We build high-speed floor centrifuges, and our customers' labs want to pellet more small samples in one run. We need a fixed-angle rotor with a lid, removable by one person.

1. Hold 24 round-bottomed tubes, 18 × 100 mm, up to 25 g each when full (15 mL, density up to 1.2), at 25° to the axis.
2. At our drive's top speed, 25,000 rpm, give every tube tip at least 50,000 g, and at least half of them 65,000 g.
3. Fit a space 250 mm across and 200 mm high. Weigh at most 8.5 kg empty, with lid.
4. Fit our spindle: a 32 mm shaft ending in a 40° (included) cone, 16.2 mm across at its end, 110 mm above the chamber floor. The end is tapped 5/16-24 UNF, 16 mm deep. Two opposite grooves take 4 mm drivers sloping down outward at 15°. Drive torque reaches 8 N m.
5. One hand-tightened lock, needing at most 3.5 N m and no tools, must secure rotor and lid together.
6. The chamber is evacuated; the samples must stay at room pressure. If their air has leaked away, the lid must still open by hand.
7. Catch 45 mL of spilled liquid at speed, clear of the lid seal. A lid left unfastened must stay on.
8. Provide a 1-14 UNS thread on the axis, at least 8 mm long and open from above, for our optional lid.
9. Balance to ISO 21940 grade G2.5. Withstand water, 70% ethanol, 2 °C runs and 121 °C autoclaving with the lid off.
10. We need 600 a year at a works cost of €1,100 or less. Any part gripped by hand may be shared with sister rotors, which need 3,000 more a year.
11. The maker is a precision machine shop with a small moulding press. Its ball-ended cutters do not reach the bottom of a full-length tube pocket, and its undercutting tools cut only sideways.

# The design

**What the speed asks**

25,000 rpm is 2,618 rad/s. A 25 g tube with its mass at 79 mm radius pulls with 0.025 × 2,618² × 0.079 = 13.5 kN. The rotor's own weight matters as much: a free ring at 111 mm radius carries ρv² = 2,810 × 291² = 238 MPa in aluminium. The lid faces 1 bar from inside, about 1.6 kN over the area between its two seals.

**Decisions**

1. **Two rows of tubes, 16 outside and 8 inside.** One row of 24 with 5 mm between mouths needs a mouth circle of 89 mm radius. At 25° its round bottoms reach out to 135 mm, so the rotor passes 270 mm across and misses the chamber. Two rows of 12 leave only about 2.5 mm between the inner bores at the top. With 16 and 8, the closest bores stand about 5 mm apart there, before their 0.5 mm lead-ins. The round bottoms reach out to 106 and 86 mm, giving 74,100 and 60,100 g; their tips, on the tubes' axes, lie at 100.7 and 80.7 mm.

2. **A solid body in 7075-T6.** Steel is 2.8 times as dense and titanium 1.6 times, so either breaks the 8.5 kg limit, and titanium also strains the cost. A casting has too little strength. I estimate 220 MPa at the inner mouths, about half the yield of so thick a forged round. The outer cone runs parallel to the outer cavities and keeps 4.3 mm of wall beside them. The body is 222 mm across.

3. **Round bottoms without a ball cutter.** Each 18.3 mm cavity is drilled in steps, reamed and polished. The last drill leaves a point 1.5 mm deeper than the ball. Liquid between 52 and 106 mm radius presses with ½ρω²(r₂² − r₁²), about 35 MPa at density 1.2, enough to push a plastic tube into that void. Aluminium-filled epoxy, about 0.02 mL a cavity, fills it flush.

4. **A separate drive insert, held high in the hub.** A cone cut in the body would widen with it at speed, and a worn one would scrap the body. The insert is gripped only by its top rim, 2 mm thick, in a socket 4.5 mm long. I estimate that the socket grows 0.033 mm at speed; the nominal fit is 0.06 mm tight, 0.044 at its loosest. Below the rim the insert clears the bore by 0.22 mm a side, so the grip hardly distorts the cone. It is also 7075-T6: a steel one would lose 12.4 × 10⁻⁶ × 32 × 101 = 0.04 mm of fit in the autoclave. Two 4 mm hardened pins engage the grooves. At 8 N m each takes about 540 N, or 43 MPa in shear.

5. **One knob through the axis.** A lid screwed to the body would need a second fastener for the spindle, which a user could forget. Instead a stem passes through the lid into the spindle's thread, about 9.7 mm deep, and clamps lid, hub and insert together. At 3 N m, with thread and washer friction acting at an effective 1.1 to 1.6 mm, it pulls with 1.9 to 2.7 kN. At rest the thread sees at most 72 MPa (2,700 N over 37.4 mm²). The stem slides up 11 mm, so the lid can sit down before the thread catches.

6. **Metal sets the lid's height; rubber seals it.** The neck's foot lands on the hub, while the flange stays 0.5 mm above the collar. A 138 × 3.5 O-ring wedges into the conical mouth with about 16% squeeze. A 32 × 2.5 ring under the foot gets 23%. Both are FKM of a peroxide-cured grade, which stands steam better than the common one.

7. **The stem is also the vent valve.** Its greased piston, 10 mm long, covers two 1.2 mm ports in the lid's neck. Unscrewing uncovers them fully after 7.9 mm of lift, before the thread lets go, and air from the drive bore frees the lid. The piston then meets the neck's ceiling, so the knob lifts the lid.

8. **A ring channel for spills.** It lies outside the lid's mouth, from 73.5 to 82.5 mm radius and 15.5 mm high, and holds about 66 mL at speed. A 1 mm dip in its floor would keep some liquid at rest, but no tool gets under the lip and then down, so the floor is level.

9. **A moulded knob over a metal bush.** With the sister rotors, 3,600 a year pay for a mould. PPS-GF40 stands the autoclave. The clamping pull goes through pin and bush and never through the plastic. At 3 N m the hand applies 100 N at the 29.9 mm rib radius.

**Making**

- Rotor body: turned from a forged round; recess and moat milled; cavities drilled and reamed in an indexing jig; polished and anodised. The jig's tools must pass the hub, so the hub is 43 mm across and clears the inner cavities' line by about 1 mm.
- Drive insert: turned, pin holes reamed on an angle plate, hard anodised.
- Lid: turned, hollowed on the mill, ports drilled, anodised.
- Tie-down stem and knob bush: turned and cross-drilled. The stem is 303, threaded and passivated; the bush is 7075-T6, knurled and anodised.
- Knob: moulded over its bush, then drilled for access to the pin.
- Sealing washer: laser-cut from 1.5 mm PTFE, which needs no die.
- Bought: dowel pins, spring pin, O-rings and epoxy.

**Assembly**

1. Press both dowel pins into the insert from outside, below its skin. The body's bore then shuts them in.
2. Chill the insert, warm the body and press the insert up to the shoulder. The tightest fit, 0.076 mm, needs over 100 K of difference.
3. Cast the fillings under a waxed ball-ended plug.
4. Pass the greased stem up through the lid; add washer and knob; drive the 4 × 20 spring pin through bush and stem.
5. Fit the greased O-rings.
6. Balance body and lid separately, on the recess floor and the web's underside. Then proof spin and leak test.

**Check against the brief**

The changes in 6, 7 and 9 are not yet in the model below; they, the cycling tests in 1, the check of the pins' height in 4 and the costing in 10 hold up its release.

1. Tubes: fit met; 24 at 25°, with 0.3 mm play. Strength with 25 g tubes at full speed is to be tested in the proof spin. That spin can't show fatigue, which could burst a body in use: cycling tests must set the runs after which it is retired.
2. Force: met; 70,400 g at 16 tips, 56,400 g at 8.
3. Size and mass: met; 222 mm across, 180.5 mm high with knob, about 7.5 kg. On the spindle its top stands 192 mm above the chamber floor. With the lid off, one person has about 7 kg to lift by the collar; the grip is to be tried in the chamber.
4. Spindle: fit met for cone, shaft and thread; the foot clears the chamber floor by 11 mm. The brief doesn't say how deep the grooves lie in the nose, so the pins' height must be checked against the spindle's drawing. Torque to be tested: I estimate 10 N m for the loosest fit at speed, a small margin over 8.
5. Lock: designed for 3 N m by hand; friction to be tested.
6. Pressure and opening: to be tested. With high friction the pull is 1.9 kN, less than vacuum and O-rings together (2.2 to 2.4 kN). The foot may then lift by the stem's slight stretch, with the rings still squeezed. At speed the rim ring's lift (see 7) makes the load up to 4.3 kN. Thread and washer need less friction, to be worked out with the new, wider seal. Venting must be tried on the spindle, as its cone fills the insert's seat and air has to get past it.
7. Spill: met at speed, 66 mL; at rest the liquid runs back over the floor. Unfastened lid: not met. The lip reaches 5 mm below the mouth's edge, but 3.5 mm when the lid is loose. At speed the 8 g rim ring pushes outward with 0.008 × 2,618² × 0.073 = 4.0 kN, and the greased 25° cone turns up to 1.9 kN of it into lift, against a 0.6 kg lid. The ring must seal on the collar's flat top, in a groove whose upright wall holds it. Rubber squeezed between flat faces still presses them apart with about half its outward push, some 2.3 kN for this cord at 78 mm radius, so a thinner cord has to be worked out together with the knob's pull (see 6); a loose lid is then to be test-spun.
8. Optional lid's thread: length met, at 9 mm. The hub is bored to 23.6 mm before threading, as a bore of 25.4 mm, the thread's major diameter, would leave no metal to cut it in; the fit is to be tested.
9. Balance: not met with the lid on, and to be tested; G2.5 allows 2.5 / 2,618 × 7,500 = 7.2 g mm. The lid's play, 0.082 mm at its loosest, lets its 480 g sit 0.041 mm off centre, or 19.7 g mm. The hub's counterbore, placed within a 0.03 mm zone, can add 0.015 mm, or 7.2 g mm. The spigot must fit closer, and may then bind, and the counterbore must be truer to the axis. Cleaning and 2 °C runs: to be tested, above all the epoxy in steam. The instructions forbid bleach and alkali, as they attack the aluminium.
10. Cost: not yet shown to keep within €1,100; forging, machining, finishing, inspection and bought parts have to be priced before release. Aluminium, the shared knob and the die-free washer serve it.
11. Maker's limits: met by the drilled bottoms and level channel. The price is 24 fillings to inspect and an estimated local 245 MPa at the drill points, which the proof spin and the cycling tests must cover.

In a full rotor the tubes stand 4.4 mm proud and only 5 mm apart, so removing them takes forceps or thin fingers.

design.py (build123d, millimetres) builds the pieces and their assembly, and ends with product, the parts list, where each made piece names the folder of its shop programs. Its other words: bodies: what moves as one, the first standing still; joins: how the copies of a body hold; joints: a tree, each at 0 in the pose drawn; after: joints that move first; loose: taken away before the rest moves; stops: copies that meet at the end of a range; order: each copy with the way it comes from, and how far; show: about six seconds of the product at work; prop: only held or worked on; hosted: borne by the machine named in part_of; part_of: the larger machine; in_place: wound, tied or threaded where it sits; yearly: how many are made in a year; spec: the ratings, loads, sizes and flows of such a product; turn: leaves its place by turning; tolerances: datums, sizes and fits that matter, by piece.

FILE: design.py

from math import cos, radians, sin, sqrt, tan

from build123d import *


ANGLE = 25
SIN, COS, TAN = sin(radians(ANGLE)), cos(radians(ANGLE)), tan(radians(ANGLE))
TUBE_D, TUBE_L, TUBE_WALL = 18, 100, 1.4
CAVITY_D, LEAD_IN = 18.3, 0.5
# No tool of the shop's cuts a ball so deep: each round bottom is drilled in steps and polished, and the last drill's point
# is filled flush with the ball, so that the tube is backed all over
POINT_ANGLE = 118
POINT_Z = CAVITY_D / 2 / sin(radians(POINT_ANGLE / 2))
R_MIN, R_MAX, ROW_STEP = 52, 106, 20
OUTER_COUNT, INNER_COUNT, FIRST_OUTER = 16, 8, -9
FIRST_INNER = FIRST_OUTER - 180 / OUTER_COUNT
BALL_R, BALL_Z = R_MAX - CAVITY_D / 2, 38.5  # centre of an outer cavity's round bottom
MOUTH_R = R_MIN + CAVITY_D / 2 * COS
BARREL = (BALL_R - MOUTH_R) / SIN  # from that centre to the mouth
MOUTH_Z = BALL_Z + BARREL * COS
ROWS = {"outer": (BALL_R, BALL_Z, OUTER_COUNT, FIRST_OUTER),
        "inner": (BALL_R - ROW_STEP, BALL_Z - ROW_STEP * TAN, INNER_COUNT, FIRST_INNER)}

# Body
HEIGHT, BODY_R, BULGE, BULGE_Z = 142.5, 111, 13, 37
FOOT_R, FOOT_H, FOOT_EDGE, FOOT_FILLET, HEEL = 65, 13, 1, 2, 10
COLLAR_R, COLLAR_Z, COLLAR_TOP_EDGE, COLLAR_LOW_EDGE = 89.5, 116.5, 6, 4
WAIST_Z, WAIST_FILLET = 114, 3
OPENING_R, OPENING_Z, OPENING_EDGE = 73.5, 137, 0.3  # lower edge of the cone on which the rim O-ring seals
CHANNEL_R, CHANNEL_FILLET = 82.5, 3
CHANNEL_Z = 121.5
HUB_R, HUB_Z, MOAT_Z, MOAT_FILLET = 21.5, 124, 102.5, 6
SPOT_R, SPOT_Z, EDGE = 14.5, 120, 0.5  # the hub's counterbore centres the lid
HUB_THREAD, HUB_PITCH = 25.4, 25.4 / 14  # 1-14 UNS, takes the optional two-knob lid
HUB_BORE = HUB_THREAD - HUB_PITCH  # before threading
RECESS_R, RECESS_FILLET, BOSS_R, BOSS_Z = 55, 4, 26, 2  # ring recess underneath, whose floor is the balancing land
BORE_R, FLARE_R, FLARE_L = 16.25, 18.5, 8
SOCKET_R, SOCKET_L, SHOULDER_Z = 16, 4.5, 111  # the drive insert's socket, up in the hub where spinning widens it least

# Drive insert: its cone sits on the spindle's nose and its pins lie in the nose's grooves
INSERT_H, INSERT_HOLE, FUNNEL_R = 30, 12, 12  # the funnel leads the stem's tip to the spindle
CUP_R, CUP_H = 14, 5  # only this thin rim is gripped and takes up the fit, so that the hub bears under 50 MPa and the cone stays true
INSERT_PRESS = 0.06  # more than the 0.03 by which the socket grows at top speed
SEAT_R, SEAT_H, SEAT_ANGLE = 8, 18, 20
PIN_D, PIN_L, PIN_PRESS, PIN_SLANT, PIN_R, PIN_Z = 4, 10, 0.02, 15, 5.5, 15.5  # hardened dowel pins ISO 8734
PIN_SPOT_D = 5

# Lid; z = 0 is the sole of its neck, which lands on the hub
LID_R, LID_TOP, LID_EDGE, BRIM, DISH_R, DISH_Z = 81, 25.5, 2, 4, 23, 22
FIT, PLAY = 0.04, 0.06  # on the diameter: spigot and piston, stem's guide
SPIGOT_R, SPIGOT_L = SPOT_R - FIT / 2, 3.5  # enters the hub's counterbore
FLANGE_Z = HEIGHT - HUB_Z + 0.5  # clear of the collar, so that the neck takes the clamping load
LIP_R, LIP_Z, LIP_WALL = OPENING_R - 0.3, 8, 5  # reaches 5 below the opening's edge, 3.5 when loose
WEB_Z, WEB_FILLET = 17, 5  # the web's underside is the lid's balancing land
RIM_RING, RIM_CORD, RIM_GROOVE_R, RIM_GROOVE_Z, RIM_GROOVE_W = 138, 3.5, 71.4, 16.5, 4.2  # 3.5% stretch, 16% squeeze
BACKING_R = 74.9  # 0.2 from the cone, so that spinning can't force the ring out
HUB_RING, HUB_CORD, HUB_GROOVE_R, HUB_GROOVE_W, HUB_GROOVE_H = 32, 2.5, 16.6, 3.2, 1.9  # 4% stretch, 23% squeeze
NECK_R, NECK_FILLET, SOLE_H, NECK_TOP = 13.5, 2, 3, 7.5
PISTON_D, CEILING_Z, GUIDE_D, PORT_D, PORT_Z = 20, 19, 10, 1.2, (SOLE_H + NECK_TOP) / 2  # vent valve

# Washer, and the knob, which is moulded over its bush; the stem's pull goes through pin and bush to the washer
WASHER_T, WASHER_HOLE = 1.5, 10.4
KNOB_Z = DISH_Z + WASHER_T
KNOB_R, KNOB_H, KNOB_NECK_R, BAND_Z, BAND_TOP, CROWN_R, BADGE_DEPTH = 29, 33, 21.5, 15, 29.5, 18, 0.4
RIBS, RIB_H, RIB_TOP, DRAFT = 60, 0.9, 28, 1.5
RIB_BASE, RIB_DEPTH, RIB_FLANK = 2.9, 1.65, 57  # a rib's section, its base sunk into the band
KNOB_WALL, WEBS, WEB_T, CORE_DRAFT = 3, 6, 1.2, 1  # coring
THRUST_R, THRUST_H, BUSH_R, BUSH_L, BUSH_DEPTH = 11, 10, 9, KNOB_H - KNOB_WALL, 13  # knurled above its foot
KEY_Z, KEY_W, KEY_DEPTH = 14, 3, 1  # a groove that keys the plastic
CROSS_D, CROSS_L, CROSS_Z, CROSS_WALL, CROSS_SLIT = 4, 20, 5.5, 0.8, 0.5  # spring pin ISO 8752 as fitted (4.4 free), in metal only
ACCESS_D = 5.5  # lets pin and punch through the knob's neck

# Tie-down stem, in the lid's coordinates
STEM_THREAD, STEM_PITCH, ENGAGED = 25.4 * 5 / 16, 25.4 / 24, 10  # 5/16-24 UNF, screws so far into the spindle's end
PILOT_D, PILOT_L, THREAD_L = 6.4, 3, 12  # the thread runs out with no relief
THREAD_Z = SHOULDER_Z - INSERT_H + SEAT_H - HUB_Z - ENGAGED
STEM_TIP, STEM_TOP = THREAD_Z - PILOT_L, KNOB_Z + BUSH_DEPTH - 0.5
STEM_LIFT = ENGAGED + 1  # the stem slides up freely, so that an untied lid drops onto its ring
PISTON_H = 10  # the greased piston covers the ports until the knob is unscrewed
PISTON_Z = CEILING_Z - STEM_LIFT - PISTON_H
CENTRE_L = 2  # 60 degree centre holes
CENTRE_R = CENTRE_L * tan(radians(30))

LEAN, LEAN_TOWARD = 40.5, -129.5


def cone_r(z):
    """Radius of the body's outer cone at the height z."""
    return BODY_R - BULGE + (BULGE - (z - BULGE_Z) * SIN) / COS


def floor_r(z):
    """Radius of the dished floor, which is square to the cavities, at the height z."""
    return MOUTH_R + (z - MOUTH_Z) / TAN


# Half sections, corner by corner: (r, z), then a fillet radius or, negative, a chamfer
BULGE_CORNER = (BODY_R - BULGE + BULGE * (COS + SIN), BULGE_Z - BULGE * (COS - SIN), BULGE)
BORE = [(SOCKET_R, SHOULDER_Z), (SOCKET_R, SHOULDER_Z - SOCKET_L), (BORE_R, SHOULDER_Z - SOCKET_L - 1),
        (BORE_R, BOSS_Z + FLARE_L), (FLARE_R, BOSS_Z)]
RECESS = [(BOSS_R, BOSS_Z, -EDGE), (BOSS_R, FOOT_H, RECESS_FILLET), (RECESS_R, FOOT_H, RECESS_FILLET), (RECESS_R, 0, -EDGE)]
UNDERSIDE = [(FOOT_R, 0, FOOT_EDGE), (FOOT_R, FOOT_H, FOOT_FILLET), (BULGE_CORNER[0] - (BULGE_CORNER[1] - FOOT_H) / TAN, FOOT_H, HEEL)]
COLLAR = [(cone_r(WAIST_Z), WAIST_Z, WAIST_FILLET), (COLLAR_R, COLLAR_Z, COLLAR_LOW_EDGE), (COLLAR_R, HEIGHT, COLLAR_TOP_EDGE)]
OPENING = [(OPENING_R + (HEIGHT - OPENING_Z) * TAN, HEIGHT, -EDGE), (OPENING_R, OPENING_Z, -OPENING_EDGE)]
CHANNEL = [(CHANNEL_R, OPENING_Z, CHANNEL_FILLET), (CHANNEL_R, CHANNEL_Z, CHANNEL_FILLET)]
DISH = [(floor_r(CHANNEL_Z), CHANNEL_Z, CHANNEL_FILLET), (floor_r(MOAT_Z), MOAT_Z, MOAT_FILLET), (HUB_R, MOAT_Z, MOAT_FILLET), (HUB_R, HUB_Z, -EDGE)]
HUB = [(SPOT_R, HUB_Z, -EDGE), (SPOT_R, SPOT_Z), (HUB_BORE / 2, SPOT_Z), (HUB_BORE / 2, SHOULDER_Z)]

INSERT_R = SOCKET_R + INSERT_PRESS / 2
SEAT = [(INSERT_HOLE / 2, SEAT_H, -EDGE), (SEAT_R, SEAT_H), (SEAT_R + SEAT_H * tan(radians(SEAT_ANGLE)), 0)]
INSERT_SKIN = [(INSERT_R, 0, -0.3), (INSERT_R, INSERT_H - 0.7), (INSERT_R - 0.3, INSERT_H)]
FUNNEL_Z = INSERT_H - CUP_H
FUNNEL = [(CUP_R, INSERT_H), (CUP_R, FUNNEL_Z, 1), (FUNNEL_R, FUNNEL_Z), (INSERT_HOLE / 2, FUNNEL_Z - FUNNEL_R + INSERT_HOLE / 2)]

NECK_BORE = [(GUIDE_D / 2, DISH_Z), (GUIDE_D / 2, CEILING_Z, -EDGE), (PISTON_D / 2, CEILING_Z), (PISTON_D / 2, -SPIGOT_L, -EDGE)]
SPIGOT = [(SPIGOT_R, -SPIGOT_L, -EDGE), (SPIGOT_R, 0)]
NECK = [(HUB_R, 0, -0.3), (HUB_R, SOLE_H, EDGE), (NECK_R, SOLE_H, NECK_FILLET), (NECK_R, NECK_TOP, NECK_FILLET), (HUB_R, NECK_TOP, -0.2)]
WEB = [(HUB_R, WEB_Z, WEB_FILLET), (LIP_R - LIP_WALL, WEB_Z, WEB_FILLET), (LIP_R - LIP_WALL, LIP_Z, -EDGE)]
LIP = [(LIP_R, LIP_Z, -EDGE), (LIP_R, RIM_GROOVE_Z), (BACKING_R, RIM_GROOVE_Z), (BACKING_R, FLANGE_Z), (LID_R, FLANGE_Z, 1)]
LID_FACE = [(LID_R, LID_TOP, LID_EDGE), (LID_R - BRIM, LID_TOP), (DISH_R, DISH_Z)]

PISTON_R, SHANK_R = (PISTON_D - FIT) / 2, (GUIDE_D - PLAY) / 2
STEM_LOWER = [(0, STEM_TIP + CENTRE_L), (CENTRE_R, STEM_TIP), (PILOT_D / 2, STEM_TIP, -1), (PILOT_D / 2, THREAD_Z - 0.8), (STEM_THREAD / 2, THREAD_Z),
              (STEM_THREAD / 2, PISTON_Z, 1), (PISTON_R, PISTON_Z, -0.3)]
STEM_UPPER = [(PISTON_R, PISTON_Z + PISTON_H, -0.3), (SHANK_R, PISTON_Z + PISTON_H, 0.4), (SHANK_R, STEM_TOP, -EDGE), (CENTRE_R, STEM_TOP), (0, STEM_TOP - CENTRE_L)]

BUSH_SKIN = [(BUSH_R, BUSH_L, -EDGE), (BUSH_R, THRUST_H, EDGE), (THRUST_R, THRUST_H), (THRUST_R, 0, -0.3)]
BUSH_BORE = [(GUIDE_D / 2, 0, -0.3), (GUIDE_D / 2, BUSH_DEPTH)]


def half_section(corners):
    """The face within the corners, with their fillets and chamfers."""
    with BuildSketch() as section:
        with BuildLine():
            Polyline(*[corner[:2] for corner in corners], close=True)
        make_face()
        for r, z, size in (corner for corner in corners if len(corner) == 3):
            vertex = section.vertices().sort_by_distance((r, z, 0))[0]
            fillet(vertex, size) if size > 0 else chamfer(vertex, -size)
    return section.sketch


def cavities(row):
    """The centres of a row's round bottoms, z along each cavity."""
    r, z, count, first = ROWS[row]
    return [Rot(0, 0, first + 360 / count * k) * Pos(r, 0, z) * Rot(0, -ANGLE, 0) for k in range(count)]


CAVITIES = cavities("outer") + cavities("inner")
# The inner ends of the drive pins in the insert, z outward along each
PINS = [Rot(0, 0, turn) * Pos(PIN_R, 0, PIN_Z) * Rot(0, 90 + PIN_SLANT, 0) for turn in (0, 180)]
UP = (Align.CENTER, Align.CENTER, Align.MIN)


def make_body():
    r, point = CAVITY_D / 2, POINT_ANGLE / 2
    with BuildPart() as cavity:
        with BuildSketch(Plane.XZ):
            with BuildLine():
                bottom = CenterArc((0, 0), r, -point, point)
                Polyline(bottom @ 1, (r, BARREL - LEAD_IN), (r + LEAD_IN + 1, BARREL + 1), (0, BARREL + 1), (0, -POINT_Z), bottom @ 0)
            make_face()
        revolve()
    with BuildPart() as body:
        with BuildSketch(Plane.XZ):
            add(half_section([*BORE, *RECESS, *UNDERSIDE, BULGE_CORNER, *COLLAR, *OPENING, *CHANNEL, *DISH, *HUB]))
        revolve()
        with Locations(*CAVITIES):
            add(cavity.part, mode=Mode.SUBTRACT)
    return body.part


def make_filling():
    """Cast in a cavity's point under a waxed ball-ended plug; its origin is the ball's centre."""
    with BuildPart() as filling:
        with BuildSketch(Plane.XZ):
            with BuildLine():
                ball = CenterArc((0, 0), CAVITY_D / 2, -90, 90 - POINT_ANGLE / 2)
                Polyline(ball @ 1, (0, -POINT_Z), ball @ 0)
            make_face()
        revolve()
    return filling.part


def make_insert():
    with BuildPart() as insert:
        with BuildSketch(Plane.XZ):
            add(half_section([*SEAT, *INSERT_SKIN, *FUNNEL]))
        revolve()
        with Locations(*PINS):
            Cylinder((PIN_D - PIN_PRESS) / 2, PIN_L, align=UP, mode=Mode.SUBTRACT)
            with Locations((0, 0, PIN_L)):
                Cylinder(PIN_SPOT_D / 2, PIN_L, align=UP, mode=Mode.SUBTRACT)
    return insert.part


def make_lid():
    with BuildPart() as lid:
        with BuildSketch(Plane.XZ):
            add(half_section([*NECK_BORE, *SPIGOT, *NECK, *WEB, *LIP, *LID_FACE]))
            with Locations((RIM_GROOVE_R, RIM_GROOVE_Z)):
                Rectangle(RIM_CORD, RIM_GROOVE_W, align=(Align.MIN, Align.MAX), mode=Mode.SUBTRACT)
            with Locations((HUB_GROOVE_R, 0)):
                Rectangle(HUB_GROOVE_W, HUB_GROOVE_H, align=Align.MIN, mode=Mode.SUBTRACT)
        revolve()
        with Locations((0, 0, PORT_Z)):
            Cylinder(PORT_D / 2, 2 * HUB_R, rotation=(90, 0, 0), mode=Mode.SUBTRACT)
    return lid.part


def make_stem():
    with BuildPart() as stem:
        with BuildSketch(Plane.XZ):
            add(half_section([*STEM_LOWER, *STEM_UPPER]))
        revolve()
        with Locations((0, 0, KNOB_Z + CROSS_Z)):
            Cylinder(CROSS_D / 2, 2 * GUIDE_D, rotation=(0, 90, 0), mode=Mode.SUBTRACT)
    return stem.part


def make_bush():
    with BuildPart() as bush:
        with BuildSketch(Plane.XZ):
            add(half_section([(0, BUSH_L), *BUSH_SKIN, *BUSH_BORE, (0, BUSH_DEPTH)]))
            with Locations((BUSH_R, KEY_Z)):
                Rectangle(2 * KEY_DEPTH, KEY_W, align=(Align.CENTER, Align.MIN), mode=Mode.SUBTRACT)
        revolve()
        with Locations((0, 0, CROSS_Z)):
            Cylinder(CROSS_D / 2, 3 * THRUST_R, rotation=(0, 90, 0), mode=Mode.SUBTRACT)
    return bush.part


def make_knob_moulding():
    """The knob as it leaves the mould, which parts at the lower edge of the ribbed band."""
    out, core = tan(radians(DRAFT)), tan(radians(CORE_DRAFT))
    roof, skirt_roof = KNOB_H - KNOB_WALL, BAND_TOP - 1.5
    inside, skirt, boss_draft = KNOB_NECK_R - KNOB_WALL, KNOB_R - KNOB_WALL, (roof - THRUST_H) * core
    with BuildPart() as knob:
        with BuildSketch(Plane.XZ):
            add(half_section([
                (0, roof), (BUSH_R - KEY_DEPTH, roof), (BUSH_R - KEY_DEPTH, THRUST_H), (THRUST_R, THRUST_H), (THRUST_R + boss_draft, roof, 1),
                (inside - roof * core, roof, 1), (inside, 0), (KNOB_NECK_R - roof * core, 0), (KNOB_NECK_R, roof - 0.5, 1),
                (skirt - (skirt_roof - BAND_Z) * out, skirt_roof, 1), (skirt, BAND_Z), (KNOB_R, BAND_Z),
                (KNOB_R - (BAND_TOP - BAND_Z) * out, BAND_TOP, 1), (CROWN_R + EDGE, KNOB_H), (CROWN_R, KNOB_H),
                (CROWN_R - BADGE_DEPTH / 2, KNOB_H - BADGE_DEPTH), (0, KNOB_H - BADGE_DEPTH)]))
        revolve()
        with BuildSketch(Plane.XY.offset(BAND_Z)):  # grip ribs
            with PolarLocations(KNOB_R + RIB_H - RIB_DEPTH / 2, RIBS):
                Trapezoid(RIB_BASE, RIB_DEPTH, RIB_FLANK, rotation=-90)
        extrude(amount=RIB_TOP - BAND_Z, taper=DRAFT)
        with BuildSketch(Plane.XY.offset(THRUST_H + 1)):  # webs between boss and neck
            with PolarLocations((THRUST_R + inside) / 2, WEBS, 180 / WEBS):
                Rectangle(inside - THRUST_R + 1, WEB_T)
        extrude(amount=roof - THRUST_H - 0.5, taper=-CORE_DRAFT)
        add(make_bush(), mode=Mode.SUBTRACT)
    return knob.part


def make_knob():
    with BuildPart() as knob:
        add(make_knob_moulding())
        with Locations((0, 0, CROSS_Z)):
            Cylinder(ACCESS_D / 2, 2 * KNOB_R, rotation=(0, 90, 0), mode=Mode.SUBTRACT)
    return knob.part


def make_washer():
    with BuildPart() as washer:
        with BuildSketch():
            Circle(THRUST_R)
            Circle(WASHER_HOLE / 2, mode=Mode.SUBTRACT)
        extrude(amount=WASHER_T)
    return washer.part


def make_drive_pin():
    with BuildPart() as pin:
        Cylinder(PIN_D / 2, PIN_L, align=UP)
        chamfer(pin.edges().filter_by(GeomType.CIRCLE), 0.4)
    return pin.part


def make_spring_pin():
    with BuildPart() as pin:
        Cylinder(CROSS_D / 2, CROSS_L)
        Hole(CROSS_D / 2 - CROSS_WALL)
        with Locations((CROSS_D / 2, 0, 0)):
            Box(CROSS_D, CROSS_SLIT, CROSS_L, mode=Mode.SUBTRACT)
    return pin.part


def make_o_ring(bore, cord, groove_r):
    """As it sits, stretched onto the root of its groove."""
    thinned = cord * sqrt((bore + cord) / (2 * groove_r + cord))
    with BuildPart() as ring:
        Torus(groove_r + thinned / 2, thinned / 2)
    return ring.part


def make_tube():
    """Its origin is the centre of its round bottom."""
    r, top = TUBE_D / 2, TUBE_L - TUBE_D / 2
    with BuildPart() as tube:
        with BuildSketch(Plane.XZ):
            with BuildLine():
                outside, inside = CenterArc((0, 0), r, -90, 90), CenterArc((0, 0), r - TUBE_WALL, -90, 90)
                Polyline(outside @ 1, (r, top), (r - TUBE_WALL, top), inside @ 1)
                Line(inside @ 0, outside @ 0)
            make_face()
        revolve()
    return tube.part


LEAN_SIN, LEAN_COS = sin(radians(LEAN)), cos(radians(LEAN))
LIP_EDGE = LIP_Z + EDGE
LEAN_Z = (LIP_R - EDGE) * LEAN_SIN - LIP_Z * LEAN_COS
LEAN_R = cone_r(2 * LIP_R * LEAN_SIN) + LIP_R * LEAN_COS - LIP_EDGE * LEAN_SIN + 0.15
LID_AT = Rot(0, 0, LEAN_TOWARD) * Pos(LEAN_R, 0, LEAN_Z) * Rot(0, LEAN, 0)
LID_AXIS = LID_AT.z_axis.direction
INSERT_AT = Pos(0, 0, SHOULDER_Z - INSERT_H)
STEM_AT = LID_AT * Rot(0, 0, -30)
KNOB_AT = STEM_AT * Pos(0, 0, KNOB_Z)
TUBES = [place * Pos(0, 0, (TUBE_D - CAVITY_D) / 4) for place in cavities("outer")[::OUTER_COUNT // 2]]  # a balanced pair

if __name__ == "__main__":
    filling, drive_pin, tube = make_filling(), make_drive_pin(), make_tube()
    assembly = Compound(children=[
        Location() * make_body(),  # Rotor body-1
        *[place * filling for place in CAVITIES],  # Cavity filling
        INSERT_AT * make_insert(),  # Drive insert-1
        *[INSERT_AT * place * drive_pin for place in PINS],  # Drive pin
        LID_AT * make_lid(),  # Lid-1
        LID_AT * Pos(0, 0, RIM_GROOVE_Z - RIM_CORD / 2) * make_o_ring(RIM_RING, RIM_CORD, RIM_GROOVE_R),  # Rim O-ring-1
        LID_AT * Pos(0, 0, HUB_GROOVE_H - HUB_CORD / 2) * make_o_ring(HUB_RING, HUB_CORD, HUB_GROOVE_R),  # Hub O-ring-1
        STEM_AT * make_stem(),  # Tie-down stem-1
        LID_AT * Pos(0, 0, DISH_Z) * make_washer(),  # Sealing washer-1
        KNOB_AT * make_bush(),  # Knob bush-1
        KNOB_AT * make_knob(),  # Knob-1
        KNOB_AT * Pos(0, 0, CROSS_Z) * Rot(0, 90, 0) * make_spring_pin(),  # Knob pin-1
        *[place * tube for place in TUBES],  # Tube
    ])

SWING = 0.5 / tan(radians(LEAN / 2))
PIVOT = (Rot(0, 0, LEAN_TOWARD) * Pos(LEAN_R / 2 - SWING * (HUB_Z - LEAN_Z), 0, (HUB_Z + LEAN_Z) / 2 - SWING * LEAN_R)).position
LID_LIFT, TUBE_LIFT = 120, 105
UNSCREWED = 360 * STEM_LIFT / STEM_PITCH
LOADED = {"tube 1": 0, "tube 2": 0}
SEATED = {**LOADED, "lid.slide": 0, "lid.turn": LEAN}
ON_RINGS = 1.5  # the lid stands this high on its rim O-ring until the knob draws it down
CAUGHT, DRAWING = 360 * ENGAGED / STEM_PITCH, 360 * ON_RINGS / STEM_PITCH
KNOB_GRIP = (LID_AT * Pos(0, KNOB_R + RIB_H / 2, KNOB_Z + (BAND_Z + RIB_TOP) / 2)).position
TUBE_GRIP = (TUBES[0] * Pos(0, TUBE_D / 2, TUBE_L - TUBE_D / 2 - 2)).position  # a full rotor's tubes stand 5 apart, for forceps or thin fingers
SEALS = [["Rim O-ring-1", "Rotor body-1"], ["Hub O-ring-1", "Rotor body-1"]]
FILLINGS = [f"Cavity filling-{k}" for k in range(1, len(CAVITIES) + 1)]
KNOB_DRAG = [["Knob bush-1", "Sealing washer-1"], *SEALS, "grease", "spindle thread"]

product = {
    "name": "Fixed-angle centrifuge rotor, 24 x 15 mL",
    "yearly": 600,
    "part_of": "high-speed floor centrifuge",
    "pieces": {
        "Rotor body": {"folder": "body", "material": "aluminium 7075-T6", "finish": "black anodised"},
        "Drive insert": {"folder": "insert", "material": "aluminium 7075-T6", "finish": "black anodised"},  # hard anodised
        "Lid": {"folder": "lid", "material": "aluminium 7075-T6", "finish": "#007db5 anodised"},
        "Tie-down stem": {"folder": "stem", "material": "stainless steel 303", "finish": "stainless steel",
                          "threads": [{"male": True, "d": STEM_THREAD, "pitch": STEM_PITCH, "from": [0, 0, THREAD_Z], "to": [0, 0, THREAD_Z + THREAD_L]}]},
        "Knob": {"folder": "knob", "material": "PPS-GF40", "finish": "#2b2b2d plastic"},
        "Knob bush": {"folder": "bush", "material": "aluminium 7075-T6", "finish": "black anodised"},
        "Sealing washer": {"folder": "washer", "material": "PTFE", "finish": "black plastic"},  # a carbon-filled grade
        "Cavity filling": {"bought": "aluminium-filled epoxy resin for 180 C", "material": "epoxy resin", "finish": "black plastic", "grams": 0.05},
        "Drive pin": {"bought": f"hardened dowel pin ISO 8734 C {PIN_D} x {PIN_L}", "material": "stainless steel 420", "finish": "stainless steel"},
        "Knob pin": {"bought": f"spring pin ISO 8752 {CROSS_D} x {CROSS_L}", "material": "stainless spring steel 301", "finish": "stainless steel"},
        "Rim O-ring": {"bought": f"ORING {RIM_RING}x{RIM_CORD}", "material": "rubber FKM"},  # both O-rings of a peroxide-cured grade, for steam
        "Hub O-ring": {"bought": f"ORING {HUB_RING}x{HUB_CORD}", "material": "rubber FKM"},
        "Tube": {"bought": f"round-bottomed centrifuge tube {TUBE_D} x {TUBE_L}", "material": "PP medical", "finish": "clear", "prop": True},
    },
    "bodies": {"rotor": ["Rotor body-1", "Drive insert-1", "Drive pin-1", "Drive pin-2", *FILLINGS],
               "lid": ["Lid-1", "Rim O-ring-1", "Hub O-ring-1", "Sealing washer-1"],  # the washer lies on the lid, captive round the stem
               "knob": ["Knob-1", "Knob bush-1", "Tie-down stem-1", "Knob pin-1"],
               "tube 1": ["Tube-1"], "tube 2": ["Tube-2"]},
    "joins": [["Drive insert-1", "Rotor body-1", "press"],  # shrunk in, cold insert into warm body
              *[[filling, "Rotor body-1", "glue"] for filling in FILLINGS],
              ["Drive pin-1", "Drive insert-1", "press"], ["Drive pin-2", "Drive insert-1", "press"],
              ["Knob-1", "Knob bush-1", "overmould"], ["Knob pin-1", "Knob bush-1", "press"], ["Knob pin-1", "Tie-down stem-1", "press"],
              ["Rim O-ring-1", "Lid-1", "press"], ["Hub O-ring-1", "Lid-1", "press"]],  # both O-rings are stretched into their grooves
    "joints": [
        {"name": "lid", "type": "turn-slide", "on": "rotor", "moves": "lid", "at": PIVOT, "axis": [0, 0, 1], "about": -LID_AT.y_axis.direction,
         "range": {"slide": [0, LID_LIFT], "turn": [-3, LEAN]}, "loose": True,
         "after": {**LOADED, "lid.slide": LID_LIFT, "lid.turn": LEAN}},
        # The stem turns and slides in the lid, and its nut is the spindle; in the last 1.4 turns the lid goes down with it
        {"name": "knob", "type": "screw", "on": "lid", "moves": "knob", "at": (LID_AT * Pos(0, 0, THREAD_Z + THREAD_L / 2)).position, "axis": LID_AXIS,
         "pitch": STEM_PITCH, "range": [0, UNSCREWED], "hosted": True, "after": SEATED},
        *[{"name": f"tube {k}", "type": "slide", "on": "rotor", "moves": f"tube {k}", "at": place.position, "axis": place.z_axis.direction,
           "range": [0, TUBE_LIFT], "loose": True} for k, place in enumerate(TUBES, 1)],
    ],
    "stops": [{"joint": "knob", "at": 0, "between": ["Knob bush-1", "Sealing washer-1"]},
              {"joint": "knob", "at": UNSCREWED, "between": ["Tie-down stem-1", "Lid-1"]}],
    "order": [
        {"put": ["Rotor body-1"]},
        {"group": "drive", "steps": [{"put": ["Drive insert-1"]},
                                     *[{"put": [f"Drive pin-{k}"], "from": place.z_axis.direction, "travel": 20} for k, place in enumerate(PINS, 1)]]},
        {"put": ["@drive"], "from": [0, 0, -1], "travel": 120},
        {"put": FILLINGS, "in_place": "poured"},
        {"group": "lid", "steps": [{"put": ["Lid-1"]},
                                   {"put": ["Tie-down stem-1"], "from": -LID_AXIS, "travel": 60},
                                   {"put": ["Sealing washer-1"], "from": LID_AXIS, "travel": 40},
                                   {"group": "knob", "steps": [{"put": ["Knob bush-1"]}, {"put": ["Knob-1"], "from": LID_AXIS, "travel": 40}]},
                                   {"put": ["@knob"], "from": LID_AXIS, "travel": 40},
                                   {"put": ["Knob pin-1"], "from": STEM_AT.x_axis.direction, "travel": 110},
                                   {"put": ["Rim O-ring-1", "Hub O-ring-1"], "from": -LID_AXIS, "travel": 60}]},
        {"put": ["@lid"], "from": LID_AXIS, "travel": 150},
        *[{"put": [f"Tube-{k}"], "from": place.z_axis.direction, "travel": 130} for k, place in enumerate(TUBES, 1)],
    ],
    "show": [{"move": {"tube 1": TUBE_LIFT}, "seconds": 0.7}, {"move": {"tube 1": 0}, "seconds": 0.7},
             {"move": {"lid.slide": 15, "lid.turn": -3}, "seconds": 0.4}, {"move": {"lid.slide": LID_LIFT}, "seconds": 0.7},
             {"move": {"lid.turn": LEAN}, "seconds": 0.9}, {"move": {"lid.slide": 0, "knob": UNSCREWED}, "seconds": 1.1},
             {"move": {"knob": 0}, "seconds": 2}],
    "tolerances": {
        "Rotor body": {"datums": [[SOCKET_R - 1, 0, SHOULDER_Z], [SOCKET_R, 0, SHOULDER_Z - SOCKET_L / 2]], "features": [
            {"at": [SOCKET_R, 0, SHOULDER_Z - SOCKET_L / 2], "size": "JS6"},
            {"at": [SPOT_R, 0, (SPOT_Z + HUB_Z) / 2], "size": "H7", "position": 0.03},
            {"at": [COLLAR_R, 0, (COLLAR_Z + HEIGHT) / 2], "size": "js9", "position": 0.04},
            {"at": [HUB_GROOVE_R + 1, 0, HUB_Z], "place": 0.05, "ra": 0.8}, {"at": [LID_R - 1, 0, HEIGHT], "place": 0.05},
            *[{"at": (place * Pos(0, 0, BARREL / 2)).position, "d": CAVITY_D, "size": "H8", "position": 0.1} for place in CAVITIES]]},
        "Drive insert": {"features": [{"at": [0, INSERT_R, INSERT_H - SOCKET_L / 2], "size": "js6"}]},
        "Lid": {"datums": [[HUB_R - 1, 0, 0], [SPIGOT_R, 0, -SPIGOT_L / 2]], "features": [
            {"at": [SPIGOT_R, 0, -SPIGOT_L / 2], "size": "h7"}, {"at": [PISTON_D / 2, 0, PORT_Z], "size": "H7", "position": 0.03, "ra": 0.8},
            {"at": [RIM_GROOVE_R, 0, RIM_GROOVE_Z - 1], "size": "js8", "ra": 0.8}, {"at": [LIP_R, 0, LIP_Z + 2], "size": "js9"},
            {"at": [BACKING_R, 0, RIM_GROOVE_Z + 1], "size": "js9"}, {"at": [LIP_R, 0, RIM_GROOVE_Z], "place": 0.05},
            {"at": [LID_R - 3, 0, FLANGE_Z], "place": 0.05}, {"at": [HUB_GROOVE_R + 1, 0, HUB_GROOVE_H], "place": 0.05}]},
        "Tie-down stem": {"features": [{"at": [PISTON_R, 0, PORT_Z], "size": "h7", "ra": 0.8}]},
        "together": [["Knob bush", "Tie-down stem"]],
    },
    "spec": {
        "mates": [],
        "rpm": 25000, "rcf": 74200, "grams": 7500, "bar": 1, "range_c": [2, 121],
        "wetted": ["Tube-1", "Rotor body-1", FILLINGS[0], "Lid-1", "Tie-down stem-1", "Rim O-ring-1", "Hub O-ring-1"], "meets": ["water", "ethanol", "autoclave"],
        "loads": [{"joint": "knob", "newton_metres": 3}],
        "flows": [{"of": "air", "bar": 1, "in": [CHANNEL_R - 3, 0, (CHANNEL_Z + OPENING_Z) / 2], "out": [0, 0, FOOT_H],
                   "open": {**SEATED, "knob": UNSCREWED}, "shut": {**SEATED, "knob": 0}, "bore": 1}],
        "acts": [
            {"act": "tube into hole", "joint": "tube 1", "from": TUBE_LIFT, "to": 0, "grip": "Tube-1", "at": TUBE_GRIP, "hold": "Rotor body-1",
             "by": [["Tube-1", "Rotor body-1"]], "curve": [[TUBE_LIFT, -0.06], [0, -0.05]], "source": "worked"},
            {"act": "lift", "mate": "drive spindle", "grip": "Rotor body-1", "at": [COLLAR_R - 4, 0, COLLAR_Z], "from": 0, "to": 100,
             "by": ["weight"], "curve": [[0, 0], [1, 69], [100, 69]], "source": "worked"},
            {"act": "turn the rotor until its pins drop", "mate": "drive spindle", "grip": "Rotor body-1", "at": [COLLAR_R, 0, HEIGHT - 12], "from": 0, "to": 90,
             "by": ["pins sliding on the spindle's nose"], "curve": [[0, 0], [3, 130], [80, 110], [85, 0], [90, 400]], "source": "worked"},
            {"act": "set the lid on", "joint": "lid.slide", "from": LID_LIFT, "to": ON_RINGS, "grip": "Knob-1", "at": KNOB_GRIP, "hold": "Rotor body-1",
             "by": SEALS, "curve": [[LID_LIFT, -5.8], [ON_RINGS + 0.5, -5.8], [ON_RINGS, 0]], "source": "worked"},
            {"act": "rotor lid close", "joint": "knob", "from": CAUGHT, "to": 0, "grip": "Knob-1", "at": KNOB_GRIP, "hold": "Rotor body-1", "by": KNOB_DRAG,
             "curve": [[CAUGHT, 20], [DRAWING, 20], [200, 350], [20, 1100], [0, 2500]], "source": "worked, to the usual 1 to 3 N m"},
            {"act": "rotor lid open", "joint": "knob", "from": 0, "to": CAUGHT, "grip": "Knob-1", "at": KNOB_GRIP, "hold": "Rotor body-1", "by": KNOB_DRAG,
             "curve": [[0, 2000], [20, 700], [200, 200], [DRAWING, 20], [CAUGHT, 20]], "source": "worked"},
            {"act": "lift the lid off", "joint": "lid.slide", "from": ON_RINGS, "to": LID_LIFT, "grip": "Knob-1", "at": KNOB_GRIP, "hold": "Rotor body-1",
             "by": [*SEALS, "grease"], "curve": [[ON_RINGS, 9], [ON_RINGS + 1, 5.8], [LID_LIFT, 5.8]], "source": "worked"},
            {"act": "tube from hole", "joint": "tube 1", "from": 0, "to": TUBE_LIFT, "grip": "Tube-1", "at": TUBE_GRIP, "hold": "Rotor body-1",
             "by": [["Tube-1", "Rotor body-1"]], "curve": [[0, 0.07], [TUBE_LIFT, 0.06]], "source": "worked"},
        ],
    },
}
